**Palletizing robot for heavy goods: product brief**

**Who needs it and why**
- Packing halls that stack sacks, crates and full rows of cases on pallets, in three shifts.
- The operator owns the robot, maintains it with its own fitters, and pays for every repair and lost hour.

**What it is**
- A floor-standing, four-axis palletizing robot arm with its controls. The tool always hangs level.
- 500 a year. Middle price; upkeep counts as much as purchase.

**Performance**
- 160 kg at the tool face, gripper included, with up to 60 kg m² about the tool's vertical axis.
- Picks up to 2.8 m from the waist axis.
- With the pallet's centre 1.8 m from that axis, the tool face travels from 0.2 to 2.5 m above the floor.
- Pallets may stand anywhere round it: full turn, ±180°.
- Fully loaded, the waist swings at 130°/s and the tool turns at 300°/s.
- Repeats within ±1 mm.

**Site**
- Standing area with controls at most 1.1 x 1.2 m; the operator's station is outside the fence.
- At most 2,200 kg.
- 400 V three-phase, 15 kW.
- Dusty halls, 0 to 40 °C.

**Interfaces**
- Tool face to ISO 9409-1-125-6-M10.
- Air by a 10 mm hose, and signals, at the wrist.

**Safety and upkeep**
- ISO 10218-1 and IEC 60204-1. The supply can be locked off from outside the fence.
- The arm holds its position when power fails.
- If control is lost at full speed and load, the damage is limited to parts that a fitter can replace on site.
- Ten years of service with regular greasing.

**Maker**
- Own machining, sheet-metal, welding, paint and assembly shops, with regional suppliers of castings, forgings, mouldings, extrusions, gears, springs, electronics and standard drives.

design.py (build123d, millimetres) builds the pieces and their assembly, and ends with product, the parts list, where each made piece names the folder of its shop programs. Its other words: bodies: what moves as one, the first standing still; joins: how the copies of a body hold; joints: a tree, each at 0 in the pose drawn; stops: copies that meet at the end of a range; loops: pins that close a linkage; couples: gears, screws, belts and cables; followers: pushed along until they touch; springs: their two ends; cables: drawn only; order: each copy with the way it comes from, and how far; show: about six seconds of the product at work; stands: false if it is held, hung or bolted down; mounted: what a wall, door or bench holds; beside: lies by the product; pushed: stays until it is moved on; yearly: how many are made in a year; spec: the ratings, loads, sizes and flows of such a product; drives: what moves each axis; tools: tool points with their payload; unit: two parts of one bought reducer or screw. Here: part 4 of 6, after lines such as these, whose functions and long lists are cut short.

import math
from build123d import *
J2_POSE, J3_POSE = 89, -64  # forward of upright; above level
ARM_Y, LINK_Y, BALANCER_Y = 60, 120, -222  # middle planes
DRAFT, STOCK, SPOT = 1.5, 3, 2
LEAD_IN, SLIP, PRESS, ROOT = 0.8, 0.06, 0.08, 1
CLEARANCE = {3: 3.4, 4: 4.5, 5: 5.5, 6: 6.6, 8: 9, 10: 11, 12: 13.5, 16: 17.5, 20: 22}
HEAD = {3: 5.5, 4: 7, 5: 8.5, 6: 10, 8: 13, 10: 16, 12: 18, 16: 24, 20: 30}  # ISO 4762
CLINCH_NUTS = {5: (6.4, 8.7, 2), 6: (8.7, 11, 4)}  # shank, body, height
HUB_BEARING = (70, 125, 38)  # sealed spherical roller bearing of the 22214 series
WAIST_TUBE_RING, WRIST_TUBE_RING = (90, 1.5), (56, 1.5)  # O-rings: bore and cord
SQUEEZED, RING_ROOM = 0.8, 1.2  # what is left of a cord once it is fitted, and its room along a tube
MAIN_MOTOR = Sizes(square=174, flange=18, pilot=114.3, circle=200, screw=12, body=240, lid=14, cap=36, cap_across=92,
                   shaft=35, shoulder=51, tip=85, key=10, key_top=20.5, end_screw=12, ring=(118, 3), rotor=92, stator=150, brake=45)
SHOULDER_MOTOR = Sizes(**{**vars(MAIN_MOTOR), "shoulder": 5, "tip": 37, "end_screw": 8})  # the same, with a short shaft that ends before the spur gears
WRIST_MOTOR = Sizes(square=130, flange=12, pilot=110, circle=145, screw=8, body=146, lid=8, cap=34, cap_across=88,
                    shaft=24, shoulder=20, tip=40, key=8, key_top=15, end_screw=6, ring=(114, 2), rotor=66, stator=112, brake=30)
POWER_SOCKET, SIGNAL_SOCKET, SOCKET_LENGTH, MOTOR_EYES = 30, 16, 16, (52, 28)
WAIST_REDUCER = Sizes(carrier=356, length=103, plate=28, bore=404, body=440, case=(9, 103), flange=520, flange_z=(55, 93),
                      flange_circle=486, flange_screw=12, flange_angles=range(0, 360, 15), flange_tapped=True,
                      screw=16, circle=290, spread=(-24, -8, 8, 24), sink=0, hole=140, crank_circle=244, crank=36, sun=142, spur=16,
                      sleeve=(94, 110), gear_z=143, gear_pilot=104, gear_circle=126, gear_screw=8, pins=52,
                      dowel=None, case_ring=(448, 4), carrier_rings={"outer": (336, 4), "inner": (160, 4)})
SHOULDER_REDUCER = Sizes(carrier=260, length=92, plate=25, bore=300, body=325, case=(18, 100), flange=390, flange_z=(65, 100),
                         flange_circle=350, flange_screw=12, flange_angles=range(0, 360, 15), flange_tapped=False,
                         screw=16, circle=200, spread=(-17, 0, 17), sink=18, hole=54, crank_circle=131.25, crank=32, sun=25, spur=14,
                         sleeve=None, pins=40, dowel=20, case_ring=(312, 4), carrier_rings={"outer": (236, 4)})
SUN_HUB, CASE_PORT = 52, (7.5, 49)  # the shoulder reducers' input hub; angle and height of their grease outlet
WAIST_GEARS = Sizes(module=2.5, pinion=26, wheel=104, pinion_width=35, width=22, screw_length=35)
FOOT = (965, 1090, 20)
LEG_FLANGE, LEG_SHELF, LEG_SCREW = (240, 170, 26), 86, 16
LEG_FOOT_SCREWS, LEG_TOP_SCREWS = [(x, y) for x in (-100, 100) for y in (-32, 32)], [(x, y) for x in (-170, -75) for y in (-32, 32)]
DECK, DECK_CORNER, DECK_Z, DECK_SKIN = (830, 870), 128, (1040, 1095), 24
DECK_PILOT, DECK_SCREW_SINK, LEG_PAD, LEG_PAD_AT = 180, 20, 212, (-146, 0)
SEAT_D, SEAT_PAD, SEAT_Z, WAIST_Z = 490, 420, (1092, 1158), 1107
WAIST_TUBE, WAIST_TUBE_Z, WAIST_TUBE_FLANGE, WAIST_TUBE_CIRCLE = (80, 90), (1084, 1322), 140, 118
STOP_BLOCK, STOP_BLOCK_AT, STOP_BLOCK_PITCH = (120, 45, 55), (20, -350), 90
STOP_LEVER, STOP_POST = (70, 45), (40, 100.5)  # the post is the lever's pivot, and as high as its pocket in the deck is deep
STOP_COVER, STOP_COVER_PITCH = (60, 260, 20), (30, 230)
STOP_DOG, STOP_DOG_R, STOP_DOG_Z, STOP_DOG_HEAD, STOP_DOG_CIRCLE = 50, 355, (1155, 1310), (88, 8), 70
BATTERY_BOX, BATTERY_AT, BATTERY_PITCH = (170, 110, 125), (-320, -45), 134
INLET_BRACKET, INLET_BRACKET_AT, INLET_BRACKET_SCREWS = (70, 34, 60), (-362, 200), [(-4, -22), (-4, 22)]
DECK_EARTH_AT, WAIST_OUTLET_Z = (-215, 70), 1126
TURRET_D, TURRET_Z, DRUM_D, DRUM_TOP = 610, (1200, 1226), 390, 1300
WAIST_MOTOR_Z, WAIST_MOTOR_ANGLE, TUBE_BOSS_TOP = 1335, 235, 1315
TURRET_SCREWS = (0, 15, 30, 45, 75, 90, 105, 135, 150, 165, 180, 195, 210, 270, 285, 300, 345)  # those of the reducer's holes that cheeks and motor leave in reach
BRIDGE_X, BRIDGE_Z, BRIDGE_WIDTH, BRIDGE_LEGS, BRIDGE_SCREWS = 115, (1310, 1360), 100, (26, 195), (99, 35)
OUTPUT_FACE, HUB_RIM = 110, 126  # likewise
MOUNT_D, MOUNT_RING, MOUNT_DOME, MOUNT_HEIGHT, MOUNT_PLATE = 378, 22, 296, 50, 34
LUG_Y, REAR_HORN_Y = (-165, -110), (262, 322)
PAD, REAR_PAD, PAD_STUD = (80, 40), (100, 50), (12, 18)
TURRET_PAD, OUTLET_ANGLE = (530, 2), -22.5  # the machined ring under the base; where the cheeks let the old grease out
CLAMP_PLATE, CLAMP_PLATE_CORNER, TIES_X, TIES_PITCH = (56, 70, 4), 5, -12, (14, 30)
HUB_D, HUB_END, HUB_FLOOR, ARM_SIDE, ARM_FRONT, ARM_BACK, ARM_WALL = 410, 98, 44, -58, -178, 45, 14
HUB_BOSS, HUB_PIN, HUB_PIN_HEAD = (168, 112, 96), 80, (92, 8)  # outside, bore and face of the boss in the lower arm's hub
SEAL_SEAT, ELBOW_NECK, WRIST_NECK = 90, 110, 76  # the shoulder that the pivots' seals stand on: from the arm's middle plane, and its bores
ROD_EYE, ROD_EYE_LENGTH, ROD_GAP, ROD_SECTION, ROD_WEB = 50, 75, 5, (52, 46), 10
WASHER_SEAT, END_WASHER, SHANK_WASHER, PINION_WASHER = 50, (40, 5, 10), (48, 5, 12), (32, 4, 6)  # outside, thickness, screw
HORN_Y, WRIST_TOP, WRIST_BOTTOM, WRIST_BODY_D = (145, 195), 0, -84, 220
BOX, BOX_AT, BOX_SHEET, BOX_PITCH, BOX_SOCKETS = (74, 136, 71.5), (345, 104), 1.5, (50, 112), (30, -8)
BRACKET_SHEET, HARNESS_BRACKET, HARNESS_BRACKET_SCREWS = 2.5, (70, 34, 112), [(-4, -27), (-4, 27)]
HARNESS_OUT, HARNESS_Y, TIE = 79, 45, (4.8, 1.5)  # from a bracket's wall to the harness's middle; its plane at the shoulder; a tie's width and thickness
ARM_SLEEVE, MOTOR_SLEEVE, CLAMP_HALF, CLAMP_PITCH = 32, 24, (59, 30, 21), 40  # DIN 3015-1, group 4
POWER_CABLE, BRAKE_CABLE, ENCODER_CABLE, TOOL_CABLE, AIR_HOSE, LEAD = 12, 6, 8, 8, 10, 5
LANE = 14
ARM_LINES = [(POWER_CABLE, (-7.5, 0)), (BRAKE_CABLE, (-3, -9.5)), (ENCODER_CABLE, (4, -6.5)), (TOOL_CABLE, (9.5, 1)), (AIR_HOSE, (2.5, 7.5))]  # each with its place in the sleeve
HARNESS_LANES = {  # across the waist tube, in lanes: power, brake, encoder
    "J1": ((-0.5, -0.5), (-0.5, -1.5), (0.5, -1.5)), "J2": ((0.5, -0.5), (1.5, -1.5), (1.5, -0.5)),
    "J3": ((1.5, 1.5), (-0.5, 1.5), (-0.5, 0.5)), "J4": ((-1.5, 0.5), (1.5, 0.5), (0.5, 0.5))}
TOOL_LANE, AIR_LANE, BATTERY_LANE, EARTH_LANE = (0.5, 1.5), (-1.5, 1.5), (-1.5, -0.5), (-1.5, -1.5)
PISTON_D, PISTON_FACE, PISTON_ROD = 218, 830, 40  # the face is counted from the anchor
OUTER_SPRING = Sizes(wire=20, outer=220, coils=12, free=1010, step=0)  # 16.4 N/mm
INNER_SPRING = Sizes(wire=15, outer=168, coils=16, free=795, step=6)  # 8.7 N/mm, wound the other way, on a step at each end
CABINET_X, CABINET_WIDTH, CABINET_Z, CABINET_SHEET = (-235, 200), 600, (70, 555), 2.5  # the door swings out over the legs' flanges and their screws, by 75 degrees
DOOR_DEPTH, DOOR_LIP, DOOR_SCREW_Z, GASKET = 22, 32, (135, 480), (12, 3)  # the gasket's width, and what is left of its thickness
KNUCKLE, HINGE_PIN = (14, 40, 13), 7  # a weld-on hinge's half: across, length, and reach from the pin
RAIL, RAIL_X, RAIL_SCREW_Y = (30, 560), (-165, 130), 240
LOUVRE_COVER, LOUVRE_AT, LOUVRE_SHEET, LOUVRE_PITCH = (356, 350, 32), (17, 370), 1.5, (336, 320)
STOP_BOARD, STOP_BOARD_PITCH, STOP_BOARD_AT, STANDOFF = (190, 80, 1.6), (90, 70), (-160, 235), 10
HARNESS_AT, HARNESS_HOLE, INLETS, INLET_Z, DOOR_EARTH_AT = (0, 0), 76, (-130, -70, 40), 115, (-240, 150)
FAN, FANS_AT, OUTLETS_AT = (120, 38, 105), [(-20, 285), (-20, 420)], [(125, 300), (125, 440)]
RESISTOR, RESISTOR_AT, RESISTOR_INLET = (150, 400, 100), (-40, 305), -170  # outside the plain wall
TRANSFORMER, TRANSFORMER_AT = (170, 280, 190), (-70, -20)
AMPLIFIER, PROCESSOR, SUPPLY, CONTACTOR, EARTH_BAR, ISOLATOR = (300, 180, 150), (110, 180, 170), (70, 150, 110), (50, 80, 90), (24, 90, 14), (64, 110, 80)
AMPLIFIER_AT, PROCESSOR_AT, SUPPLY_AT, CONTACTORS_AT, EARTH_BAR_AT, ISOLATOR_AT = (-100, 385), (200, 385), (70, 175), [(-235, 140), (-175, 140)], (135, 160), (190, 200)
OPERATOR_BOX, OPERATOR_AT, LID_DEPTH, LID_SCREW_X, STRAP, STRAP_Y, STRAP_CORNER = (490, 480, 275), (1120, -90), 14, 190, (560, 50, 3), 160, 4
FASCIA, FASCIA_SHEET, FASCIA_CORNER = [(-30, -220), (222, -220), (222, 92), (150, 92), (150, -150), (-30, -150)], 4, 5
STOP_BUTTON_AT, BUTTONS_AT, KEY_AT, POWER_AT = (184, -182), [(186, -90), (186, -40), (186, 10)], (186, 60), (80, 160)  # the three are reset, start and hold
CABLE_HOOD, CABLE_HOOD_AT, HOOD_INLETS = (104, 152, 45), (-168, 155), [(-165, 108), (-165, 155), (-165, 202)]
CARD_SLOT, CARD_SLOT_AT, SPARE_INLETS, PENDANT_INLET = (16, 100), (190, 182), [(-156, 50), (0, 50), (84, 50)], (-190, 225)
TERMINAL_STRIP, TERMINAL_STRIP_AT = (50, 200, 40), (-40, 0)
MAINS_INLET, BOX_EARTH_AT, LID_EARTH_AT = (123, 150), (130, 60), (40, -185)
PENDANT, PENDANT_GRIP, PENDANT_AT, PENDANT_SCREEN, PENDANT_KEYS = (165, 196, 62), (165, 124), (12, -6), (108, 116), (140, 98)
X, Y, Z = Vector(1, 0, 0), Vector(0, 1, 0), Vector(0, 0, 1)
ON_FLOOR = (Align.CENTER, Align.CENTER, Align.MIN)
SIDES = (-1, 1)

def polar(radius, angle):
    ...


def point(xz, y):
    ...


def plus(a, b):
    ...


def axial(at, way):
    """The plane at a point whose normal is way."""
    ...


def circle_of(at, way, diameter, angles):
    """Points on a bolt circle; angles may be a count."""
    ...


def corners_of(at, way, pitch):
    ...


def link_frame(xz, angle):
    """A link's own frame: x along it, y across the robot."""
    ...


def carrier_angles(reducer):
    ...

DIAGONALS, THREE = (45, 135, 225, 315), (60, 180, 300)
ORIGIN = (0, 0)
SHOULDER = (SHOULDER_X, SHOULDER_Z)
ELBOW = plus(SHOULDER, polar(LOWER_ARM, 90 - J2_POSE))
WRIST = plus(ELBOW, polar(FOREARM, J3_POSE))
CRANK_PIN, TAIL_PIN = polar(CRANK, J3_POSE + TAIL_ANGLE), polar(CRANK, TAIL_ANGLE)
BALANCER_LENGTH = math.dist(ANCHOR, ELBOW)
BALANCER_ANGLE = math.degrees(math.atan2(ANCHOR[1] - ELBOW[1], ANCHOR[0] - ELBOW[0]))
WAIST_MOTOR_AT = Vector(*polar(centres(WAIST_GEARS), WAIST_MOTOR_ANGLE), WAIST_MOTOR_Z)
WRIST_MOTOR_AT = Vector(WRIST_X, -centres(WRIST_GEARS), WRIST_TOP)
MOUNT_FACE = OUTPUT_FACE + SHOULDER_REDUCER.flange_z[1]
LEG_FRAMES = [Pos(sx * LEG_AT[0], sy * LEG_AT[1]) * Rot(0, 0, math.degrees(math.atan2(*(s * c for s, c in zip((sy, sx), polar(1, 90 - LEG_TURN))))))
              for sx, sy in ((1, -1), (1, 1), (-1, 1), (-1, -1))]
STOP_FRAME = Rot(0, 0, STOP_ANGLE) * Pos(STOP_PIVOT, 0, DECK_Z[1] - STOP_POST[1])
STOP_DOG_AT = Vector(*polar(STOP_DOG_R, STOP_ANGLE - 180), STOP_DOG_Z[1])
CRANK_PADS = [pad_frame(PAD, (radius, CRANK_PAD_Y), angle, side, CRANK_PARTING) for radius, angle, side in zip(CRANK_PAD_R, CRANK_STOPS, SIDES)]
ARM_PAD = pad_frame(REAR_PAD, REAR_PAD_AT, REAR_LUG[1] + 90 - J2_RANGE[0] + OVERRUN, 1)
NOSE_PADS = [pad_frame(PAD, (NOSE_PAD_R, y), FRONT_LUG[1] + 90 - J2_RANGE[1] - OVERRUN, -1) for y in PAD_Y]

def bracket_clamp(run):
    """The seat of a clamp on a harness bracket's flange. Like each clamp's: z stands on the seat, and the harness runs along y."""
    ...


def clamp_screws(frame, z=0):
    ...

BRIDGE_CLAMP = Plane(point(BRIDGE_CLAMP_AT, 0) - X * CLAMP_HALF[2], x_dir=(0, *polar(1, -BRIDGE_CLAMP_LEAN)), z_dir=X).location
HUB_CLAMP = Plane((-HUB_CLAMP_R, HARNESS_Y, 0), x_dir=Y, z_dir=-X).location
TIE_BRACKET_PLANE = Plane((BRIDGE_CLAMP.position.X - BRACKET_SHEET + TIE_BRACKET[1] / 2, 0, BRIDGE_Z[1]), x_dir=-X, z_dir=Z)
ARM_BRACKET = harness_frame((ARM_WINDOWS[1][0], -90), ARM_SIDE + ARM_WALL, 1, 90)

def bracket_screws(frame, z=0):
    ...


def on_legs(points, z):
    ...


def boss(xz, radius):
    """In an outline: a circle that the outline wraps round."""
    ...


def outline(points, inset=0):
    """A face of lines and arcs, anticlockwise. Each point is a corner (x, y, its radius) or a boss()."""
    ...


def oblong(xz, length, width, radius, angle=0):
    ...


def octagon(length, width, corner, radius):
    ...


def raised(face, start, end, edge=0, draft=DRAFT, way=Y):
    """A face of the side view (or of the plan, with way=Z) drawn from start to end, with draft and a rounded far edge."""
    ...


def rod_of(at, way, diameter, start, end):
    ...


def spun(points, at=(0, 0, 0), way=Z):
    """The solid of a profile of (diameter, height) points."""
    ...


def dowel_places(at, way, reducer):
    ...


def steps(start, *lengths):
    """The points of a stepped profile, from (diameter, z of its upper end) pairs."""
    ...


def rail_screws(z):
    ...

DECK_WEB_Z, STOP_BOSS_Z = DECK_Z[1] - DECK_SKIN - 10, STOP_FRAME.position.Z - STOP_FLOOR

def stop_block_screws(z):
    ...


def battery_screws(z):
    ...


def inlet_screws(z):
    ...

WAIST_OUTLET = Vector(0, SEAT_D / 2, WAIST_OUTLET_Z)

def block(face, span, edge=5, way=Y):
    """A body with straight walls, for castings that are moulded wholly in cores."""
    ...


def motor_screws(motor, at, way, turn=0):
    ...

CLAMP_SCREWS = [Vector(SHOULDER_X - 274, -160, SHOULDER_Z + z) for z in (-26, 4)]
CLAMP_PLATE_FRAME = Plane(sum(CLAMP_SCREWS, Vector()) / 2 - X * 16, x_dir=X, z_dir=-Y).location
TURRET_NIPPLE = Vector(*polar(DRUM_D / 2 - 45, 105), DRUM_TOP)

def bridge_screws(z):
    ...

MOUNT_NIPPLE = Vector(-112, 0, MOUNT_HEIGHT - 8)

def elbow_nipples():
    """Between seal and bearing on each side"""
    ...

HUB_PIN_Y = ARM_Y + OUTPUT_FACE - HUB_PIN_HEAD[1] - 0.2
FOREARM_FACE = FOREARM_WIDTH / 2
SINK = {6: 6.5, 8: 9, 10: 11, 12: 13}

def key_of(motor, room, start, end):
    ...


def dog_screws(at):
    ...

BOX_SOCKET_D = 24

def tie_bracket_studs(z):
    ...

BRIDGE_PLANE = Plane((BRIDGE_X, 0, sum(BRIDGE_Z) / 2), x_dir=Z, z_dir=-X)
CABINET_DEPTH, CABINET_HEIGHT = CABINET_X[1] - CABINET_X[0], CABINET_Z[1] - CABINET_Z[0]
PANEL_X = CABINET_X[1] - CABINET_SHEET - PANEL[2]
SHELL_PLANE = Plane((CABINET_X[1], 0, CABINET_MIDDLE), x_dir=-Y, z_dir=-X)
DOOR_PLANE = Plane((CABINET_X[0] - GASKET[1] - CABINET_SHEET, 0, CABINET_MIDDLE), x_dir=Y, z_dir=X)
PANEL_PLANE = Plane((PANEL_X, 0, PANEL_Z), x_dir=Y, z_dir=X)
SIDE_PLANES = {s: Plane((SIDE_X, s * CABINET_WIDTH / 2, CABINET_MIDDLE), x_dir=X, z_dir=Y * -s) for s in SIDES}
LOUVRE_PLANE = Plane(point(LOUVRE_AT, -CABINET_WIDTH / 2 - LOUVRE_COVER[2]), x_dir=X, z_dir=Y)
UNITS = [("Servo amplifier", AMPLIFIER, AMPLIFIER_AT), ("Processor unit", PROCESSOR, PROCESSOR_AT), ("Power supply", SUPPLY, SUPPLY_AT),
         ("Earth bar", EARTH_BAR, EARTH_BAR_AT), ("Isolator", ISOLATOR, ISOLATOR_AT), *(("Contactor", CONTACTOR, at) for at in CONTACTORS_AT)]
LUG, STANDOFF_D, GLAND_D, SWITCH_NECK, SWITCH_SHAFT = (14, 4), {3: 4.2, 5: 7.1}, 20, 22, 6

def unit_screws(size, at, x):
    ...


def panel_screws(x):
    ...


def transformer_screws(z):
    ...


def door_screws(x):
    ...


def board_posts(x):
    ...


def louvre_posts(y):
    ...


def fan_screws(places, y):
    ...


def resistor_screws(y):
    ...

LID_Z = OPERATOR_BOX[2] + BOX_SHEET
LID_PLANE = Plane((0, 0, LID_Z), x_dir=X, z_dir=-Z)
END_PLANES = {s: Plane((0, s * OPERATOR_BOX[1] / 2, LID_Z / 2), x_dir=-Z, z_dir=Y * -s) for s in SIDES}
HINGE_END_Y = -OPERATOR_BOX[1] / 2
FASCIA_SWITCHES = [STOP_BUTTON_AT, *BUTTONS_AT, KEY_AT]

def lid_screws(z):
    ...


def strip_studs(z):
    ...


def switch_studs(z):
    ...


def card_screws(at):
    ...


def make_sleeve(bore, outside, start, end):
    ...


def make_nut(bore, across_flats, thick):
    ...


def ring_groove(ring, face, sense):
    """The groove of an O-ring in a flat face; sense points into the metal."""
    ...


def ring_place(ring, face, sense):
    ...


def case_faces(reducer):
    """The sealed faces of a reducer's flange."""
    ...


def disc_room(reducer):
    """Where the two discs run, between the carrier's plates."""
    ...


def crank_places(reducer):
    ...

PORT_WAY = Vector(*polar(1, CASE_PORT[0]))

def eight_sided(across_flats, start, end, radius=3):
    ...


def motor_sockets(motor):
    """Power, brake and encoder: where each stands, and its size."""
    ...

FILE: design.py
def sockets(chosen):
    for at, d in chosen:
        add([Solid.make_box(12, d + 10, d + 10, Plane(at - (12, d / 2 + 5, d / 2 + 5))), rod_of(at, X, d, -1, SOCKET_LENGTH)])


def motor_room(motor):
    """Where the stator lies."""
    return motor.flange + 14, motor.body - motor.brake


def make_motor_housing(motor):
    start, end = motor_room(motor)
    with BuildPart() as housing:
        with BuildSketch():
            RectangleRounded(motor.square, motor.square, 12)
            with PolarLocations(motor.circle / 2, 4, 45):
                Circle(CLEARANCE[motor.screw] / 2, mode=Mode.SUBTRACT)
        extrude(amount=motor.flange)
        add(spun([(0, -4), (motor.pilot - 2, -4), (motor.pilot - SLIP, -3), (motor.pilot - SLIP, 0), (0, 0)]))
        for a, b, less in ((motor.flange, start + 26, 0), (start + 26, end, 2), (end, motor.body, 0)):
            add(eight_sided(motor.square - less, a, b))
        sockets(motor_sockets(motor)[:2])
        if motor.square == MAIN_MOTOR.square:  # bosses for lifting eyes
            eyes = [Vector(-motor.square / 2, s * MOTOR_EYES[0], motor.body - MOTOR_EYES[1]) for s in SIDES]
            add([rod_of(p, X, 18, 0, 30) for p in eyes])
            add([rod_of(p, X, 8, 0, 12) for p in eyes], mode=Mode.SUBTRACT)
        add([spun([(0, -4), *steps(-4, (motor.shaft + 8, start - 14), (2 * motor.shaft + 10, start), (motor.stator, motor.body)), (0, motor.body)]),
             ring_groove(motor.ring, 0, 1)], mode=Mode.SUBTRACT)
    return housing.part


def make_motor_stator(motor):
    start, end = motor_room(motor)
    turns, bore = 0.14 * (end - start), motor.rotor + 1.5
    return spun([*steps(start + 2, (motor.stator - 14, start + turns), (motor.stator, end - turns), (motor.stator - 14, end - 2)),
                 *steps(start + 2, (bore + 8, start + turns), (bore, end - turns), (bore + 8, end - 2))[::-1]])


def make_motor_rotor(motor):
    start, end = motor_room(motor)
    turns, top = 0.14 * (end - start), motor.body + motor.lid + 8
    with BuildPart() as rotor:
        add(spun([(0, -motor.tip), *steps(-motor.tip, (motor.shaft, -motor.shoulder), (motor.shaft + 7, start + turns), (motor.rotor, end - turns), (motor.shaft + 7, motor.body), (12, top)), (0, top)]))
        add(key_of(motor, 0, 2 - motor.tip, -motor.shoulder - 2))
        add(rod_of((0, 0, -motor.tip), Z, motor.end_screw, 0, 2.4 * motor.end_screw), mode=Mode.SUBTRACT)
    return rotor.part


def make_motor_bearing(motor):
    return make_sleeve(motor.shaft + 7.1, 2 * motor.shaft + 10, 0, 14)


def make_motor_brake(motor):
    end = motor.body - motor.brake
    return spun([*steps(end, (motor.stator - 10, motor.body - 14), (motor.stator, motor.body)), *steps(end, (motor.shaft + 9, motor.body - 14), (2 * motor.shaft + 10, motor.body))[::-1]])


def make_motor_encoder(motor):
    face = motor.body + motor.lid
    return spun([(13, face), (60, face), (60, face + 20), (0, face + 20), (0, face + 9), (13, face + 9)])


def cap_screws(motor):
    """Four hold the encoder's cover, and four, sunk, the lid."""
    face = motor.body + motor.lid
    return circle_of((0, 0, face + 8), Z, motor.cap_across + 8, DIAGONALS) + circle_of((0, 0, face - 4), Z, motor.square - 4, (22.5, 112.5, 202.5, 292.5))


def make_motor_screw():
    return make_set_screw(HEAD[4], 4)


def make_motor_cap(motor):
    face, across_flats = motor.body + motor.lid, motor.cap_across
    with BuildPart() as cap:
        add([eight_sided(motor.square + 2, motor.body, face), eight_sided(across_flats + 12, face, face + 8, 6),
             raised(octagon(across_flats, across_flats, 22, 5), face, face + motor.cap, 3, 3, Z)])
        add([rod_of(p, Z, 12, -8, 0) for p in cap_screws(motor)[:4]])
        add([rod_of(p, Z, HEAD[4] + 1, 0, motor.cap) for p in cap_screws(motor)], mode=Mode.SUBTRACT)
        sockets(motor_sockets(motor)[2:])
        if motor is not WRIST_MOTOR:
            guard = Solid.make_box(26, 64, motor.cap, Plane((motor.square / 2 - 25, -32, face)))
            add(guard.cut(Solid.make_box(26, 52, motor.cap - 5, Plane((motor.square / 2 - 25, -26, face)))))
        add(spun([(0, motor.body), *steps(motor.body, (14, face), (66, face + 24)), (0, face + 24)]), mode=Mode.SUBTRACT)
    return cap.part


def plug_tail(d, elbow):
    return (Vector(d + 14, 0, SOCKET_LENGTH + 6 + d / 2), X) if elbow else (Vector(0, 0, SOCKET_LENGTH + 26), Z)


def make_plug(d, elbow):
    """z = 0 lies on the socket's flange."""
    tail, way = plug_tail(d, elbow)
    with BuildPart() as plug:
        add(spun([(d, 0), *steps(0, (d + 8, SOCKET_LENGTH + 3), (d, tail.Z)), (0, tail.Z), (0, SOCKET_LENGTH), (d, SOCKET_LENGTH)]))
        if elbow:
            add([Solid.make_sphere(d / 2 + 1, Plane((0, 0, tail.Z))), spun([(0, 0), *steps(0, (d - 2, d), (d + 3, tail.X)), (0, tail.X)], (0, 0, tail.Z), way)])
    return plug.part


def make_nipple():
    with BuildPart() as nipple:
        add(spun([(0, -6), (6, -6), (6, 0), (5, 4), (4, 8), (6.5, 10), (6.5, 11), (4, 13), (0, 13)]))
        add(make_nut(2, 8, 4))
    return nipple.part


def make_pad(d, height):
    """The first 4 are its steel plate."""
    m, length = PAD_STUD
    return spun([(0, -length), *steps(-length, (m, 0), (d, height - 1)), (d - 2, height), (0, height)])


def make_gland():
    with BuildPart() as gland:
        add([spun([(12, -15), (GLAND_D, -15), (GLAND_D, 7), (25, 7), (25, 20), (20, 27), (12, 27)]), make_nut(12, 24, 4)])
    return gland.part


def make_box_socket():
    return spun([(0, -22), *steps(-22, (BOX_SOCKET_D, 0), (32, 3), (27, 14)), (20, 14), (20, 6), (0, 6)])


def make_air_coupling():
    return spun([(8, -22), *steps(-22, (BOX_SOCKET_D, 0), (30, 4), (20, 14)), (8, 14)])

def make_grommet():
    """Each line is gripped in a hole of its own."""
    lines = [(lane, d) for lanes in HARNESS_LANES.values() for lane, d in zip(lanes, (POWER_CABLE, BRAKE_CABLE, ENCODER_CABLE))]
    lines += [(TOOL_LANE, TOOL_CABLE), (AIR_LANE, AIR_HOSE), (BATTERY_LANE, LEAD), (EARTH_LANE, LEAD)]
    with BuildPart() as grommet:
        add(spun([(0, -8), *steps(-8, (HARNESS_HOLE + 8, -CABINET_SHEET), (HARNESS_HOLE, 0), (HARNESS_HOLE + 8, 6)), (0, 6)]))
        add([rod_of((LANE * u, LANE * v, 0), Z, d, -8, 6) for (u, v), d in lines], mode=Mode.SUBTRACT)
    return grommet.part


def make_cable_tie():
    """Through two holes of the clamp plate, whose inner face is z = 0, and round the sleeve that lies on that face."""
    (width, thick), plate = TIE, CLAMP_PLATE[2]
    with BuildPart() as tie:
        with BuildSketch(Plane.XZ):
            for grow, mode in ((thick, Mode.ADD), (0, Mode.SUBTRACT)):
                with Locations((0, -MOTOR_SLEEVE / 2)):
                    Circle(MOTOR_SLEEVE / 2 + grow, mode=mode)
                with Locations((0, plate + grow)):
                    Rectangle(TIES_PITCH[0] - thick + 2 * grow, MOTOR_SLEEVE / 2, align=(Align.CENTER, Align.MAX), mode=mode)
        extrude(amount=width / 2, both=True)
        with Locations((0, 0, -MOTOR_SLEEVE - 3.5)):
            Box(7, 8, 6)
    return tie.part


def make_clamp_half():
    height = CLAMP_HALF[2]
    with BuildPart() as half:
        Box(*CLAMP_HALF, align=ON_FLOOR)
        add([rod_of((0, 0, height), Y, ARM_SLEEVE, -height, height), *(rod_of(p, Z, CLEARANCE[6], 0, height) for p in clamp_screws(HERE))], mode=Mode.SUBTRACT)
    return half.part


def make_clamp_insert():
    with BuildPart() as insert:
        with BuildSketch():
            Circle(ARM_SLEEVE / 2)
            for d, at in ARM_LINES:
                with Locations(at):
                    Circle(d / 2, mode=Mode.SUBTRACT)
        extrude(amount=CLAMP_HALF[1] / 2, both=True)
    return insert.part


LUG_THICK, LUG_LENGTH = 1, 22


def make_earth_lug():
    with BuildPart() as lug:
        add([make_sleeve(6.4, 12, 0, LUG_THICK), Solid.make_box(8, 5, LUG_THICK, Plane((4, -2.5, 0))), rod_of((0, 0, 3.5), X, 7, 10, LUG_LENGTH)])
    return lug.part


def make_set_screw(m, length):
    with BuildPart() as screw:
        add(make_stud(m, length))
        with BuildSketch():
            RegularPolygon(m / 4, 6, major_radius=False)
        extrude(amount=-m / 2, mode=Mode.SUBTRACT)
    return screw.part


def make_unit(size, screws, m, lug=LUG[1]):
    """A cased unit standing on z = 0, with a lug for each screw and two rows of terminals."""
    with BuildPart() as unit:
        Box(*size, align=ON_FLOOR)
        fillet(unit.edges().filter_by(Axis.Z), 3)
        with Locations(*[(x, y - math.copysign(5, y), 0) for x, y in screws]):
            Box(24, LUG[0] + 10, lug, align=ON_FLOOR)
        with Locations(*screws):
            Hole(CLEARANCE[m] / 2)
        with Locations((0, 0, size[2])), GridLocations(size[0] / 4, size[1] - 24, 3, 2):
            Box(size[0] / 6, 10, 8, mode=Mode.SUBTRACT)
    return unit.part


def make_panel_unit(size):
    return make_unit(size, [(p.Y, p.Z) for p in unit_screws(size, ORIGIN, 0)], 5)


def make_transformer():
    return make_unit(TRANSFORMER, [(p.X - TRANSFORMER_AT[0], p.Y - TRANSFORMER_AT[1]) for p in transformer_screws(0)], 6)


def make_battery_box():
    with BuildPart() as box:
        add(make_unit(BATTERY_BOX, [(p.X - BATTERY_AT[0], p.Y - BATTERY_AT[1]) for p in battery_screws(0)], 6))
        with Locations((-BATTERY_BOX[0] / 2, 0, BATTERY_BOX[2] / 2)):
            Box(12, 78, 88)
    return box.part


def make_fan():
    size, depth, pitch = FAN
    with BuildPart() as fan:
        with BuildSketch():
            RectangleRounded(size, size, 6)
            Circle(size / 2 - 3, mode=Mode.SUBTRACT)
            Circle(24)
            with PolarLocations(40, 7):
                Rectangle(37, 16)
            with GridLocations(pitch, pitch, 2, 2):
                Circle(2, mode=Mode.SUBTRACT)
        extrude(amount=depth)
    return fan.part


def make_filter_mat():
    with BuildPart() as mat:
        Box(*(size - 4 * LOUVRE_SHEET for size in LOUVRE_COVER[:2]), LOUVRE_COVER[2] - LOUVRE_SHEET, align=ON_FLOOR)
        with GridLocations(*LOUVRE_PITCH, 2, 2):
            Hole(STANDOFF_D[5] / 2)
    return mat.part


def make_outlet_filter():
    size, _, pitch = FAN
    with BuildPart() as outlet:
        add(raised(oblong(ORIGIN, size + 6, size + 6, 6), 0, 14, 2, way=Z))
        with Locations((0, 0, 14)), GridLocations(0, 10, 1, 10):
            Box(pitch - 10, 6, 8, mode=Mode.SUBTRACT)
        add([rod_of(p, Z, 4, 0, 10) for p in corners_of((0, 0, 0), Z, (pitch, pitch))], mode=Mode.SUBTRACT)
    return outlet.part


def make_resistor():
    with BuildPart() as guard:
        add(make_panel_unit(RESISTOR))
        with Locations((0, 0, RESISTOR[2])), GridLocations(RESISTOR[0] / 2 - 8, 20, 2, 17):
            Box(RESISTOR[0] / 2 - 20, 6, 4, mode=Mode.SUBTRACT)
    return guard.part


def make_gasket():
    with BuildPart() as gasket:
        with BuildSketch():
            Rectangle(CABINET_WIDTH, CABINET_HEIGHT)
            Rectangle(CABINET_WIDTH - 2 * GASKET[0], CABINET_HEIGHT - 2 * GASKET[0], mode=Mode.SUBTRACT)
        extrude(amount=GASKET[1])
    return gasket.part


def make_knuckle():
    d, length, reach = KNUCKLE
    with BuildPart() as knuckle:
        extrude(outline([boss(ORIGIN, d / 2), boss((reach - 1.5, 0), 1.5)]), amount=length, dir=Z)
        Hole(HINGE_PIN / 2, length)
    return knuckle.part


def make_hinge_pin():
    length = KNUCKLE[1]
    return spun([(0, 2 - length), *steps(2 - length, (HINGE_PIN - SLIP, length), (KNUCKLE[0], length + 3)), (8, length + 7), (0, length + 7)])


def make_isolator(reach):
    """reach: from its back to the face of the door that carries its handle."""
    with BuildPart() as switch:
        add(make_panel_unit(ISOLATOR))
        Box(SWITCH_SHAFT, SWITCH_SHAFT, reach + 6, align=ON_FLOOR)
    return switch.part


def switch_head(neck, *profile):
    """A control for a hole of 22 (IEC 60947-5-1), on the panel's face z = 0; its contact blocks are drawn within its neck"""
    add(spun([(0, -neck), (SWITCH_NECK, -neck), (SWITCH_NECK, 0), *profile, (0, profile[-1][1])]))


def shaft_socket():
    add(raised(oblong(ORIGIN, SWITCH_SHAFT + 0.2, SWITCH_SHAFT + 0.2, 0.1), -14, 8, draft=0, way=Z), mode=Mode.SUBTRACT)


def make_isolator_handle():
    with BuildPart() as handle:
        switch_head(14, (76, 0), (70, 14))
        add(raised(oblong(ORIGIN, 16, 96, 7), 13, 36, 3, 4, Z))
        shaft_socket()
    return handle.part


def make_push_button():
    with BuildPart() as button:
        switch_head(45, (30, 0), (29, 8), (23, 8), (22, 11))
    return button.part


def make_stop_button():
    with BuildPart() as button:
        switch_head(45, (30, 0), (30, 14), (22, 14), (22, 19), (40, 19), (40, 28), (32, 33))
    return button.part


def make_key_switch():
    with BuildPart() as switch:
        switch_head(45, (30, 0), (28, 14))
        add(raised(oblong((0, 25), 22, 24, 6), -1.2, 1.2, draft=0))
    return switch.part


def make_power_switch():
    with BuildPart() as switch:
        switch_head(14, (44, 0), (40, 14))
        add([raised(oblong(ORIGIN, 96, 96, 5), 0, 5, 1.5, way=Z), raised(oblong(ORIGIN, 16, 72, 7), 13, 46, 3, 3, Z)])
        add(rod_of((0, 24, 30), X, 8, -10, 10), mode=Mode.SUBTRACT)  # for a padlock
        shaft_socket()
    return switch.part


def make_blind_plug():
    return spun([(0, -14), *steps(-14, (GLAND_D, 0), (28, 3)), (24, 4), (0, 4)])


def make_card_slot():
    width, length = CARD_SLOT
    with BuildPart() as slot:
        Box(width + 10, length + 34, 12, align=ON_FLOOR)
        Box(width + 10, length, 90, align=ON_FLOOR)
        Box(width - 8, length - 30, 160, mode=Mode.SUBTRACT)
        add([rod_of(p, Z, 4, 0, 12) for p in circle_of((0, 0, 0), Z, length + 20, (90, 270))], mode=Mode.SUBTRACT)
    return slot.part


PENDANT_END = -PENDANT[0] / 2 - PENDANT_GRIP[0]
PENDANT_KEYS_AT, PENDANT_STOP_AT = (PENDANT_END + PENDANT_GRIP[0] / 2, 0), (-48, -76)


def make_pendant_case():
    """The middle of its head is the origin."""
    x, y, grip = PENDANT[0] / 2, PENDANT[1] / 2, PENDANT_GRIP[1] / 2
    half = [(PENDANT_END, -grip, 14), (-x - 20, -grip, 20), (10 - x, -y, 20), (x, -y, 24)]
    with BuildPart() as case:
        add(block(outline(half + [(a, -b, r) for a, b, r in half[::-1]]), (0, PENDANT[2]), 7, Z))
        add([raised(oblong(at, *size, 3), PENDANT[2] - 2, PENDANT[2], draft=0, way=Z) for at, size in ((ORIGIN, PENDANT_SCREEN), (PENDANT_KEYS_AT, PENDANT_KEYS))], mode=Mode.SUBTRACT)
    return case.part


def make_pendant_screen():
    return raised(oblong(ORIGIN, *PENDANT_SCREEN, 3), 0, 1, draft=0, way=Z)


def make_pendant_keys():
    with BuildPart() as keys:
        add(raised(oblong(ORIGIN, *PENDANT_KEYS, 3), 0, 1, draft=0, way=Z))
        with GridLocations(15, 15, 9, 6):
            Box(11, 11, 2, align=ON_FLOOR)
    return keys.part


def make_pendant_stop():
    return spun([(0, 0), *steps(0, (18, 5), (28, 12)), (22, 15), (0, 15)])


def make_stud(m, length):
    return spun([(0, -length), (m - 1, -length), (m, 0.5 - length), (m, 0), (0, 0)])


def make_clinch_stud(m, length):
    return spun([(0, 0), (m, 0), (m, length - 0.5), (m - 1, length), (0, length)])


def make_clinch_nut(m):
    shank, body, height = CLINCH_NUTS[m]
    return spun([(m, -0.9), *steps(-0.9, (shank, 0), (body, height)), (m, height)])


# ================================================================ putting it together
PLACES, BODIES, JOINS, SCREWS, O_RINGS, BESIDE = {}, {}, [], {}, {}, []
HERE = Location()
LOWER, FORE, BELL, HAND = link_frame(SHOULDER, 90 - J2_POSE), link_frame(ELBOW, J3_POSE), link_frame(ELBOW, 0), link_frame(WRIST, 0)
LINK = link_frame(plus(SHOULDER, CRANK_PIN), 90 - J2_POSE)
FRONT_ROD_Y, REAR_ROD_Y = HORN_Y[1] + ROD_GAP + ROD_EYE_LENGTH / 2, REAR_HORN_Y[1] + ROD_GAP + ROD_EYE_LENGTH / 2
BALANCER_WAY = point(polar(1, BALANCER_ANGLE), 0)
BALANCER = Plane(point(ELBOW, BALANCER_Y), x_dir=Y, z_dir=BALANCER_WAY).location
PISTON_AT = BALANCER_LENGTH - PISTON_FACE
SPRINGS = {"Outer spring": OUTER_SPRING, "Inner spring": INNER_SPRING}
MOTOR_FRAMES = {
    "J1": Pos(WAIST_MOTOR_AT) * Rot(0, 0, WAIST_MOTOR_ANGLE),
    "J2": Plane(point(SHOULDER, ARM_Y - MOUNT_FACE - MOUNT_HEIGHT), x_dir=-Z, z_dir=-Y).location,
    "J3": Plane(point(SHOULDER, ARM_Y + MOUNT_FACE + MOUNT_HEIGHT), x_dir=-Z, z_dir=Y).location,
    "J4": HAND * Pos(WRIST_MOTOR_AT),
}
OPERATOR = Pos(*OPERATOR_AT, STRAP[2])
INLET_FRAME = Plane((*INLET_BRACKET_AT, DECK_Z[0] + 2), x_dir=-X, z_dir=-Z).location
PLUGS = (("Power plug", POWER_SOCKET, True), ("Brake plug", SIGNAL_SOCKET, True), ("Encoder plug", SIGNAL_SOCKET, False))  # the first two are elbows
PLUG_TURNS = {"J1": (20, 90, 0), "J2": (-90, -90, 0), "J3": (90, 90, 0), "J4": (60, 90, 0)}  # 0 points to the motor's flange


def on(at, way=Z, turn=0):
    """The place of a piece whose z axis points along way."""
    return axial(at, way).location * Rot(0, 0, turn)


def placed(frame, at):
    return [round(c, 3) for c in (frame * Pos(*at)).position]


def aimed(frame, way):
    return [round(c, 6) for c in (frame * Pos(*way)).position - frame.position]


class Bench:
    """Where pieces go together, step by step: the robot itself, or a group that is built aside. Places are given in its frame."""

    def __init__(self, frame=HERE, steps=None):
        self.frame, self.steps = frame, [] if steps is None else steps

    def within(self, frame):
        return Bench(self.frame * frame, self.steps)

    def aside(self):
        return Bench(self.frame)

    def copy(self, name, body, place=HERE, into=None, join="press"):
        PLACES.setdefault(name, []).append(self.frame * place)
        copy = f"{name}-{len(PLACES[name])}"
        BODIES.setdefault(body, []).append(copy)
        if into:
            JOINS.append([copy, into, join])
        return copy

    def step(self, copies, way=Z, travel=80, then=None):
        move = {"path": [aimed(self.frame, way * travel), aimed(self.frame, then)]} if then else {"from": aimed(self.frame, way), "travel": travel}
        self.steps.append({"put": copies, **(move if self.steps else {})})

    def put(self, name, body, place=HERE, way=Z, travel=80, into=None, join="press"):
        copies = [self.copy(name, body, p, into, join) for p in (place if isinstance(place, list) else [place])]
        self.step(copies, way, travel)
        return copies[0]

    def screw(self, m, length, body, points, way, more=6, then=None):
        """way: from the tip to the head."""
        name = f"Screw M{m}x{length}"
        SCREWS[name] = (m, length)
        self.step([self.copy(name, body, on(p, way)) for p in points], way, length + m + more, then)

    def o_ring(self, ring, body, place, way, travel=80):
        name = "O-ring {:g}x{:g}".format(*ring)
        O_RINGS[name] = ring
        self.put(name, body, place, way, travel)

    def mount(self, name, group, way, travel, then=None):
        self.steps.append({"group": name, "steps": group.steps})
        self.step(["@" + name], way, travel, then)

    def bearing(self, name, place, cup, cone, way):
        """cup and cone: the body that carries each ring, and the copy that it is pressed into, if any."""
        self.step([self.copy(f"{name} bearing {ring}", body, place, into) for ring, (body, into) in (("cup", cup), ("cone", cone))], way)


def reducer_parts(bench, name, reducer, case, carrier, turn=0):
    """The copies of one bought reducer, less its sun gear; turn is the carrier's angle."""
    low, high = disc_room(reducer)
    inner = Rot(0, 0, turn)
    return [bench.copy(f"{name} reducer case", case), bench.copy(f"{name} reducer carrier", carrier, inner),
            *(bench.copy(f"{name} reducer bearing", case, Pos(0, 0, z)) for z in (low - 0.55 * reducer.plate - 0.5, high + 0.5)),
            *(bench.copy(f"{name} reducer disc", carrier, inner * Pos(0, 0, z)) for z in (low + 0.5, (low + high) / 2 + 1)),
            *(bench.copy(f"{name} reducer crankshaft", carrier, inner * Pos(*p)) for p in crank_places(reducer))]


def seal_carrier(bench, reducer, body, way):
    for ring in reducer.carrier_rings.values():
        bench.o_ring(ring, body, ring_place(ring, 0, 1), way, 140)


def dowel_carrier(bench, reducer, body, into):
    bench.put(f"Dowel {reducer.dowel}", body, [Pos(p) for p in dowel_places((0, 0, -reducer.dowel), Z, reducer)], Z, 140, into)


def seal_case(bench, reducer, body):
    for face, sense in case_faces(reducer):
        bench.o_ring(reducer.case_ring, body, ring_place(reducer.case_ring, face, sense), Z * -sense)


def clamp_harness(bench, body, bracket=None):
    """On a bench that is the clamp's seat; a bracket of sheet gets clinch nuts for it."""
    height, middle = 2 * CLAMP_HALF[2], Pos(0, 0, CLAMP_HALF[2])
    if bracket:
        bench.put("Clinch nut M6", body, [on(p, -Z) for p in clamp_screws(HERE, -BRACKET_SHEET)], -Z, 20, bracket)
    half = bench.put("Clamp half", body, travel=30)
    run = Vector(aimed(bench.frame, Y))
    bench.put("Clamp insert", body, bench.frame.inverse() * Plane((bench.frame * middle).position, x_dir=Y - run * run.Y, z_dir=run).location, travel=30, into=half, join="clamp")
    bench.put("Clamp half", body, on((0, 0, height), -Z), travel=30)
    bench.screw(6, 50, body, clamp_screws(HERE, height), Z)


def harness_bracket(bench, body, run):
    """It is clamped on to the harness outside the robot, at a mark."""
    group = bench.aside()
    clamp_harness(group.within(bracket_clamp(run)), body, group.put("Harness bracket", body))
    return group


def hollow_reducer(bench, name, reducer, gears, axis, case, carrier, toward):
    """With its input sleeve and the centre gear, one tooth of which points toward the motor."""
    group, sleeve = bench.aside(), f"{axis} sleeve"
    group.step([*reducer_parts(group, name, reducer, case, carrier), group.copy(f"{name} reducer sleeve", sleeve, Rot(0, 0, toward)),
                *(group.copy(f"{name} sleeve bearing", carrier, Pos(0, 0, z)) for z in (14, reducer.length - 10))])
    gear = group.within(Rot(0, 0, toward))
    gear.put(f"{name} gear", sleeve, Pos(0, 0, reducer.gear_z))
    gear.screw(reducer.gear_screw, gears.screw_length, sleeve, circle_of((0, 0, reducer.gear_z + gears.width), Z, reducer.gear_circle, 6), Z)
    seal_case(group, reducer, case)
    seal_carrier(group, reducer, carrier, -Z)
    return group


def fit_motor(bench, axis, name, motor, body, gear, width, turn, screw):
    """A motor with its pinion or sun gear, its O-ring, screws and plugs. gear is the name and height of that gear."""
    bench = Bench(MOTOR_FRAMES[axis], bench.steps)
    group, rotor, shaft = bench.aside(), f"{axis} rotor", Rot(0, 0, turn)
    parts = [group.copy(f"{name} {part}", body) for part in ("housing", "stator", "brake", "encoder", "cap")]
    parts += [group.copy(f"{name} screw", body, Pos(p + Z * 4)) for p in cap_screws(motor)]
    group.step([*parts, group.copy(f"{name} rotor", rotor, shaft), *(group.copy(f"{name} bearing", body, Pos(0, 0, z)) for z in (motor.flange, motor.body - 14))])
    group.o_ring(motor.ring, body, ring_place(motor.ring, 0, 1), -Z, motor.tip + 10)
    group.put(gear[0], rotor, shaft * Pos(0, 0, gear[1]), -Z)
    end = -motor.shoulder - width
    if motor is SHOULDER_MOTOR:
        group.screw(motor.end_screw, 35, rotor, [(0, 0, end)], -Z)
    else:
        washer, (_, thick, m) = ("Shank washer", SHANK_WASHER) if motor is MAIN_MOTOR else ("Pinion washer", PINION_WASHER)
        group.put("End shim", rotor, Pos(0, 0, end), -Z)
        group.put(washer, rotor, Pos(0, 0, end - thick), -Z)
        group.screw(m, 30 if motor is MAIN_MOTOR else 16, rotor, [(0, 0, end - thick)], -Z)
    bench.mount(f"{axis} motor", group, Z, motor.tip + 60)
    bench.screw(motor.screw, screw, body, motor_screws(motor, (0, 0, motor.flange), Z), Z)
    for plug, place in zip(PLUGS, plug_places(axis, motor)):
        bench.put(plug[0], body, place, X, 50)


def plug_places(axis, motor):
    return [Plane(at, x_dir=-Z, z_dir=X).location * Rot(0, 0, turn) for (at, _), turn in zip(motor_sockets(motor), PLUG_TURNS[axis])]


def hinge_places(at, way, out, sheet):
    """at: the edge of a lid's flange, on the wall; way: toward the lid's face; out: the wall's normal. Gives the wall's knuckle, and the lid's, which leans on the flange."""
    d, length, reach = KNUCKLE
    frame = Plane(Vector(at) - way * 4.5 + out * reach, x_dir=-out, z_dir=way.cross(out)).location
    return frame * Pos(0, 0, -length), frame * Rot(0, 0, math.degrees(math.acos(1 - 2 * sheet / (reach - 1.5))))


def glands(bench, places, way, sheet, name="Gland", room=60):
    bench.put(name, "pedestal", [on(p, way) for p in places], way)
    bench.put("Gland nut", "pedestal", [on(Vector(p) - way * sheet, -way) for p in places], -way, room)


def earth_stud(bench, sheet, into):
    """On a bench whose z = 0 is the sheet's outer face."""
    bench.put("Clinch stud M6", "pedestal", HERE, -Z, into=into)
    bench.put("Earth lug", "pedestal", Pos(0, 0, sheet))
    bench.put("Lock nut M6", "pedestal", Pos(0, 0, sheet + LUG_THICK))


def build_controller(robot):
    box, fixed = robot.aside(), "pedestal"
    shell = box.put("Cabinet shell", fixed, SHELL_PLANE.location)
    side, y, face = box.aside(), -CABINET_WIDTH / 2, DOOR_PLANE.origin.X
    on_wall, on_door = zip(*(hinge_places((face + DOOR_DEPTH, y, z), -X, -Y, CABINET_SHEET) for z in DOOR_SCREW_Z))
    wall = side.put("Fan side", fixed, SIDE_PLANES[-1].location, into=shell, join="weld")
    side.put("Hinge knuckle", fixed, list(on_wall), -Y, 20, wall, "weld")
    side.put("Standoff M5", fixed, [on(p, -Y) for p in louvre_posts(y + CABINET_SHEET)], Y, into=wall)
    panel = box.aside()
    plate = panel.put("Panel", fixed, PANEL_PLANE.location, into=shell, join="weld")
    panel.put("Standoff M3", fixed, [on(p, -X) for p in board_posts(PANEL_X + CABINET_SHEET)], X, into=plate)
    panel.put("Clinch nut M5", fixed, [on(p, X) for p in panel_screws(PANEL_X + CABINET_SHEET)], X, into=plate)
    box.mount("panel", panel, -X, 460)
    box.mount("fan side", side, -Y, 80)
    side = box.aside()
    wall = side.put("Plain side", fixed, SIDE_PLANES[1].location, into=shell, join="weld")
    side.put("Clinch nut M5", fixed, [on(p, X) for p in door_screws(CABINET_X[0] + CABINET_SHEET)], X, 20, wall)
    side.put("Clinch nut M5", fixed, [on(p, -Y) for p in resistor_screws(-y - CABINET_SHEET)], -Y, 20, wall)
    box.mount("plain side", side, Y, 80)
    box.step([box.copy("Fan", fixed, on(point(at, y + CABINET_SHEET), Y)) for at in FANS_AT], Y, 60, X * -400)
    box.screw(4, 12, fixed, fan_screws(FANS_AT, y), -Y)
    glands(box, [(x, y, INLET_Z) for x in INLETS], -Y, CABINET_SHEET)
    box.put("Filter mat", fixed, LOUVRE_PLANE.location * Pos(0, 0, LOUVRE_SHEET), -Y)
    box.put("Louvre cover", fixed, LOUVRE_PLANE.location, -Y)
    box.screw(5, 10, fixed, louvre_posts(y - LOUVRE_COVER[2]), -Y)
    box.put("Outlet filter", fixed, [on(point(at, -y), Y) for at in OUTLETS_AT], Y)
    box.screw(4, 12, fixed, fan_screws(OUTLETS_AT, -y - CABINET_SHEET), -Y, 40, X * -500)
    glands(box, [(RESISTOR_INLET, -y, INLET_Z)], Y, CABINET_SHEET)
    box.put("Braking resistor", fixed, on(point(RESISTOR_AT, -y), Y), Y)
    box.screw(5, 10, fixed, resistor_screws(-y + LUG[1]), Y)
    box.put("Clinch nut M6", fixed, [on(p, -Z) for p in transformer_screws(CABINET_Z[0])], -Z, into=shell)
    box.put("Grommet", fixed, Pos(*HARNESS_AT, CABINET_Z[1]), into=shell, join="snap")
    robot.put("Rail", fixed, [Pos(x, 0, FOOT[2]) for x in RAIL_X])
    robot.mount("cabinet", box, Z, 80)
    robot.screw(10, 70, fixed, rail_screws(CABINET_Z[0] + CABINET_SHEET), Z)
    board_x = PANEL_X + CABINET_SHEET - STANDOFF
    robot.put("Stop board", fixed, on((board_x, *STOP_BOARD_AT), -X), -X, 460)
    robot.screw(3, 8, fixed, board_posts(board_x - STOP_BOARD[2]), -X)
    floor = CABINET_Z[0] + CABINET_SHEET
    for name, size, at in sorted(UNITS, key=lambda unit: unit[2][1]):
        robot.put(name, fixed, on((PANEL_X, *at), -X), -X, 460)
        robot.screw(5, 10, fixed, unit_screws(size, at, PANEL_X - LUG[1]), -X)
    robot.put("Transformer", fixed, Pos(*TRANSFORMER_AT, floor), -X, 300)
    robot.screw(6, 12, fixed, transformer_screws(floor + LUG[1]), Z)
    door = robot.aside()
    leaf = door.put("Door", fixed, DOOR_PLANE.location)
    door.put("Hinge knuckle", fixed, list(on_door), -Y, 20, leaf, "weld")
    door.put("Door gasket", fixed, DOOR_PLANE.location * Pos(0, 0, CABINET_SHEET), X, 40, leaf, "glue")
    earth_stud(door.within(on((face, *DOOR_EARTH_AT), X)), CABINET_SHEET, leaf)
    door.put("Isolator handle", fixed, on((face, *ISOLATOR_AT), -X), -X)
    door.put("Switch nut", fixed, on((face + CABINET_SHEET, *ISOLATOR_AT), X), X)
    robot.mount("door", door, -X, 120)
    robot.put("Hinge pin", fixed, list(on_door), Z, 90)
    robot.screw(5, 16, fixed, door_screws(face), -X)

def build_operator_box(robot):
    box, fixed, (length, _, depth) = Bench(OPERATOR), "pedestal", OPERATOR_BOX
    on_wall, on_lid = zip(*(hinge_places((s * LID_SCREW_X, HINGE_END_Y, LID_Z - LID_DEPTH), Z, -Y, BOX_SHEET) for s in SIDES))
    shell = box.put("Operator shell", fixed)
    box.put("Clinch stud M5", fixed, [Pos(p) for p in strip_studs(0) + switch_studs(0)], -Z, into=shell)
    earth_stud(box.within(Pos(*BOX_EARTH_AT)), BOX_SHEET, shell)
    box.put("Wall strap", fixed, [Pos(0, s * STRAP_Y, -STRAP[2]) for s in SIDES], -Z, 20, shell, "weld")
    end = box.aside()
    locked = end.put("Lock end", fixed, END_PLANES[1].location, into=shell, join="weld")
    end.put("Clinch nut M5", fixed, [on(p, -Z) for p in lid_screws(depth - BOX_SHEET)], -Z, 20, locked)
    box.mount("lock end", end, Y, 60)
    hinged = box.put("Hinge end", fixed, END_PLANES[-1].location, -Y, 60, shell, "weld")
    box.put("Hinge knuckle", fixed, list(on_wall), -Y, 20, hinged, "weld")
    box.put("Cable hood", fixed, on(point(CABLE_HOOD_AT, HINGE_END_Y - CABLE_HOOD[2]), Y), -Y, 20, hinged, "weld")
    glands(box, [point(at, HINGE_END_Y + BOX_SHEET) for at in HOOD_INLETS], Y, BOX_SHEET, room=20)
    glands(box, [(-length / 2, *PENDANT_INLET)], -X, BOX_SHEET)
    glands(box, [point(MAINS_INLET, -HINGE_END_Y)], Y, BOX_SHEET)
    glands(box, [(length / 2, *at) for at in SPARE_INLETS], X, BOX_SHEET, "Blind plug")
    box.put("Card slot", fixed, on(point(CARD_SLOT_AT, HINGE_END_Y + BOX_SHEET), Y), Y, 40)
    box.screw(4, 12, fixed, card_screws(point(CARD_SLOT_AT, HINGE_END_Y)), -Y)
    box.put("Terminal strip", fixed, Pos(*TERMINAL_STRIP_AT, BOX_SHEET), travel=300)
    box.put("Main switch", fixed, on((*POWER_AT, BOX_SHEET), Z, 90), travel=300)
    box.put("Lock nut M5", fixed, [Pos(p + Z * (BOX_SHEET + LUG[1])) for p in strip_studs(0) + switch_studs(0)], travel=300)
    lid = box.aside()
    leaf, front = lid.put("Operator lid", fixed, LID_PLANE.location), lid.within(Pos(0, 0, LID_Z + FASCIA_SHEET))
    lid.put("Hinge knuckle", fixed, list(on_lid), -Y, 20, leaf, "weld")
    earth_stud(lid.within(on((*LID_EARTH_AT, LID_Z), -Z)), BOX_SHEET, leaf)
    lid.put("Fascia", fixed, Pos(0, 0, LID_Z))
    front.put("Stop collar", fixed, Pos(*STOP_BUTTON_AT))
    front.put("Stop button", fixed, Pos(*STOP_BUTTON_AT, 1))
    front.put("Push button", fixed, [Pos(*at) for at in BUTTONS_AT])
    front.put("Key switch", fixed, Pos(*KEY_AT))
    lid.put("Power switch", fixed, Pos(*POWER_AT, LID_Z))
    lid.put("Switch nut", fixed, [on((*at, depth), -Z) for at in (*FASCIA_SWITCHES, POWER_AT)], -Z)
    box.mount("operator lid", lid, Z, 60)
    for place in on_lid:
        box.within(place).put("Hinge pin", fixed, travel=90)
    box.screw(5, 10, fixed, lid_screws(LID_Z), Z)
    pendant, top = box.within(Pos(*PENDANT_AT, LID_Z)), PENDANT[2]
    pendant.step([pendant.copy("Pendant case", fixed, HERE, leaf, "rests"), pendant.copy("Pendant screen", fixed, Pos(0, 0, top - 2)),
                  pendant.copy("Pendant keys", fixed, Pos(*PENDANT_KEYS_AT, top - 2)), pendant.copy("Pendant stop", fixed, Pos(*PENDANT_STOP_AT, top))])
    robot.mount("operator box", box, -Y, 600)
    BESIDE.append(shell)


def build_pedestal(robot):
    fixed, top = "pedestal", DECK_Z[1]
    robot.put("Foot plate", fixed)
    build_controller(robot)
    robot.put("Leg", fixed, LEG_FRAMES)
    for frame in LEG_FRAMES:  # class 8.8 at 200 N m: 80 kN, half of what strips the plate's thread
        robot.within(frame).screw(LEG_SCREW, 45, fixed, [(*p, FOOT[2] + LEG_FLANGE[2]) for p in LEG_FOOT_SCREWS], Z, then=Y * 400)
    robot.put("Deck", fixed)
    robot.screw(LEG_SCREW, 60, fixed, on_legs(LEG_TOP_SCREWS, top - DECK_SCREW_SINK), Z)
    robot.put("Stop block", fixed, Pos(*STOP_BLOCK_AT, top))
    robot.screw(12, 60, fixed, stop_block_screws(top + STOP_BLOCK[2] - SINK[12]), Z)
    stop = robot.within(STOP_FRAME)
    stop.put("Stop lever", "stop lever")
    stop.put("Stop post", fixed)
    stop.put("Stop cover", fixed, Pos(0, 0, STOP_POST[1]))
    stop.screw(16, 45, fixed, corners_of((0, 0, STOP_POST[1] + STOP_COVER[2]), Z, STOP_COVER_PITCH), Z)
    stop.screw(20, 160, fixed, [(0, 0, STOP_POST[1] + STOP_COVER[2])], Z)
    robot.put("Battery box", fixed, on((*BATTERY_AT, STOP_BOSS_Z), -Z), -Z)
    robot.screw(6, 16, fixed, battery_screws(STOP_BOSS_Z - LUG[1]), -Z)
    inlet = robot.aside().within(INLET_FRAME)
    inlet.put("Inlet bracket", fixed)
    inlet.put("Air coupling", fixed, on((INLET_BRACKET[1] / 2, 0, INLET_BRACKET[2] - 22), X), X)
    inlet.put("Socket nut", fixed, on((INLET_BRACKET[1] / 2 - BRACKET_SHEET, 0, INLET_BRACKET[2] - 22), -X), -X)
    robot.mount("air inlet", inlet, -Z, 40)
    robot.screw(6, 12, fixed, inlet_screws(DECK_Z[0] + 2 - BRACKET_SHEET), -Z, 80)
    robot.put("Earth lug", fixed, on((*DECK_EARTH_AT, DECK_Z[0] + 2), -Z), -Z, 30)
    robot.screw(6, 12, fixed, [(*DECK_EARTH_AT, DECK_Z[0] + 2 - LUG_THICK)], -Z)


def build_waist(robot):
    reducer, fixed = WAIST_REDUCER, "pedestal"
    ring = robot.put("Waist seat", fixed)
    robot.put("Grease plug", fixed, on(WAIST_OUTLET - Y * 2, Y), Y, 30)
    robot.put("Waist seal", fixed, on((0, 0, SEAT_Z[1]), -Z), into=ring)
    robot.mount("waist reducer", hollow_reducer(robot.within(Pos(0, 0, WAIST_Z)), "Waist", reducer, WAIST_GEARS, "J1", "turret", fixed, WAIST_MOTOR_ANGLE), Z, 100)
    robot.screw(reducer.screw, 75, fixed, circle_of((0, 0, DECK_WEB_Z), Z, reducer.circle, carrier_angles(reducer)), -Z)
    group = robot.aside()
    turret = group.put("Turret", "turret")
    group.put("Stop dog", "turret", Pos(STOP_DOG_AT), travel=560)
    group.screw(8, 20, "turret", dog_screws(STOP_DOG_AT + Z * STOP_DOG_HEAD[1]), Z)
    robot.mount("turret", group, Z, 140)
    for angles, height, aside in ((TURRET_SCREWS[1:-1], 315, X * -700), ((TURRET_SCREWS[0], TURRET_SCREWS[-1]), 120, Vector(700, 100, 0))):  # two come in over the nose
        robot.screw(reducer.flange_screw, 50, "turret", circle_of((0, 0, TURRET_Z[1]), Z, reducer.flange_circle, angles), Z, height, aside)
    robot.o_ring(WAIST_TUBE_RING, fixed, Pos(0, 0, WAIST_TUBE_Z[0] + RING_ROOM * WAIST_TUBE_RING[1] / 2), -Z)
    robot.put("Waist tube", fixed, Pos(0, 0, WAIST_TUBE_Z[0]), -Z, 300)
    robot.screw(6, 20, fixed, circle_of((0, 0, WAIST_TUBE_Z[0] - 8), Z, WAIST_TUBE_CIRCLE, 4), -Z, 200, X * 600)
    robot.put("Waist tube seal", "turret", on((0, 0, TUBE_BOSS_TOP), -Z), into=turret)
    bridge = robot.aside()
    span = bridge.put("Harness bridge", "turret", BRIDGE_PLANE.location)
    bridge.put("Clinch stud M5", "turret", [Pos(p) for p in tie_bracket_studs(-CABINET_SHEET)], -Z, 15, span)
    bridge.put("Grommet", "turret", Pos(0, 0, BRIDGE_Z[1]), into=span, join="snap")
    robot.mount("harness bridge", bridge, Z, 80)
    robot.screw(6, 12, "turret", bridge_screws(BRIDGE_Z[0] + CABINET_SHEET), Z, then=Vector(-400, 120, 0))
    bracket = robot.aside()
    clamp_harness(bracket.within(BRIDGE_CLAMP), "turret", bracket.put("Tie bracket", "turret", TIE_BRACKET_PLANE.location))
    robot.mount("tie bracket", bracket, Z, 15, X * -400)
    robot.put("Lock nut M5", "turret", [Pos(p) for p in tie_bracket_studs(BRACKET_SHEET)], travel=15)
    width = WAIST_GEARS.pinion_width
    fit_motor(robot, "J1", "Main motor", MAIN_MOTOR, "turret", ("Waist pinion", -MAIN_MOTOR.shoulder - width), width, 180 + 180 / WAIST_GEARS.pinion, 40)
    robot.put("Grease nipple", "turret", Pos(TURRET_NIPPLE), travel=25)
    for name, pad in (*(("Stop pad", pad) for pad in NOSE_PADS), ("Rear pad", ARM_PAD)):
        robot.put(name, "turret", pad.location, pad.z_dir, 30)
    plate = robot.put("Clamp plate", "turret", CLAMP_PLATE_FRAME, -Y, 30)
    robot.screw(6, 12, "turret", [p - Y * CLAMP_PLATE[2] for p in CLAMP_SCREWS], -Y)
    robot.steps.append({"put": [robot.copy("Cable tie", "turret", CLAMP_PLATE_FRAME * Pos(TIES_X, s * TIES_PITCH[1] / 2, 0), plate, "tie") for s in SIDES], "in_place": "tied"})


def build_shoulder(robot):
    reducer = SHOULDER_REDUCER
    arm = Bench(LOWER)
    arm.put("Lower arm", "lower arm")
    inside = arm.within(ARM_BRACKET)
    arm.mount("arm bracket", harness_bracket(inside, "lower arm", 1), Y, 30, X * 850 + Z * 40)
    inside.screw(5, 25, "lower arm", bracket_screws(HERE, -ARM_WALL), -Z)
    arm.step([inside.copy("Lock nut M5", "lower arm", Pos(p)) for p in bracket_screws(HERE, BRACKET_SHEET)], Y, 110, -Z * 150)
    clamp_harness(arm.within(HUB_CLAMP), "lower arm")
    arm.put("Grease nipple", "lower arm", [on(p, X) for p in elbow_nipples()], X, 25)
    arm.bearing("Hub", on((0, HUB_BOSS[2] - HUB_BEARING[2], 0), Y), ("lower arm", "Lower arm-1"), ("crank", None), Y)
    crank = Bench(link_frame(SHOULDER, 0))
    crank.put("Hub pin", "crank", on((0, HUB_PIN_Y, 0), -Y), Y, 130, crank.put("Crank", "crank"))
    arm.mount("crank", crank, Y, 60)
    robot.mount("lower arm", arm, Z, 560)
    for pad in CRANK_PADS:
        robot.put("Stop pad", "turret", pad.location, pad.z_dir, 25)
    for axis, side, link, turn in (("J2", -1, "lower arm", 90 - J2_POSE), ("J3", 1, "crank", 0)):
        drive = robot.within(on(point(SHOULDER, ARM_Y + side * OUTPUT_FACE), Y * side))
        seal_carrier(drive, reducer, link, Z)
        dowel_carrier(drive.within(Rot(0, 0, turn)), reducer, link, f"{link.capitalize()}-1")
        case = drive.within(Rot(0, 0, -side * OUTLET_ANGLE - CASE_PORT[0]))
        drive.step([*reducer_parts(case, "Shoulder", reducer, "turret", link, turn + side * OUTLET_ANGLE + CASE_PORT[0]), drive.copy("Shoulder reducer seal", "turret", Pos(0, 0, reducer.case[0]))], Z, 140)
        drive.screw(reducer.screw, 100, link, circle_of((0, 0, reducer.length - reducer.sink), Z, reducer.circle, [turn + a for a in carrier_angles(reducer)]), Z)
        seal_case(drive, reducer, "turret")
        mount = drive.within(Pos(0, 0, reducer.flange_z[1]))
        mount.put("Motor mount", "turret")
        mount.screw(reducer.flange_screw, 80, "turret", circle_of((0, 0, MOUNT_RING - SPOT), Z, reducer.flange_circle, reducer.flange_angles), Z)
        mount.put("Grease nipple", "turret", Pos(MOUNT_NIPPLE), travel=25)
        case.put("Grease plug", "turret", on(PORT_WAY * (reducer.body / 2 - 1) + Z * CASE_PORT[1], PORT_WAY), PORT_WAY, 70)
        face = MOUNT_HEIGHT + reducer.flange_z[1]
        fit_motor(robot, axis, "Shoulder motor", SHOULDER_MOTOR, "turret", ("Shoulder reducer sun", -face), face - SHOULDER_MOTOR.shoulder - reducer.length - 3, 0, 35)


def forearm_pivot(bench, name, bearing, seal, end, outer, into):
    """A stepped shaft through the forearm, with its collar on the left and a spacer on the right, and on each side a seal and a bearing in the piece that straddles it.
    Each seal stands on a shoulder and turns its lip outward, so that spent grease lifts the lip and comes out."""
    shaft = bench.put(f"{name} shaft", "forearm", on((0, ARM_Y, 0), Y), Y, 2 * end + 40, "Forearm-1")
    bench.put(f"{name} spacer", "forearm", on((0, ARM_Y - FOREARM_FACE, 0), -Y), -Y, 100)
    for side in SIDES:
        out = bench.within(on((0, ARM_Y, 0), Y * side))
        out.put(f"{name} seal", outer, on((0, 0, SEAL_SEAT + seal[2]), -Z), travel=100, into=into)
        out.bearing(name, on((0, 0, end), -Z), (outer, into), ("forearm", shaft), Z)
        out.put(f"{name} shim", outer, Pos(0, 0, end))
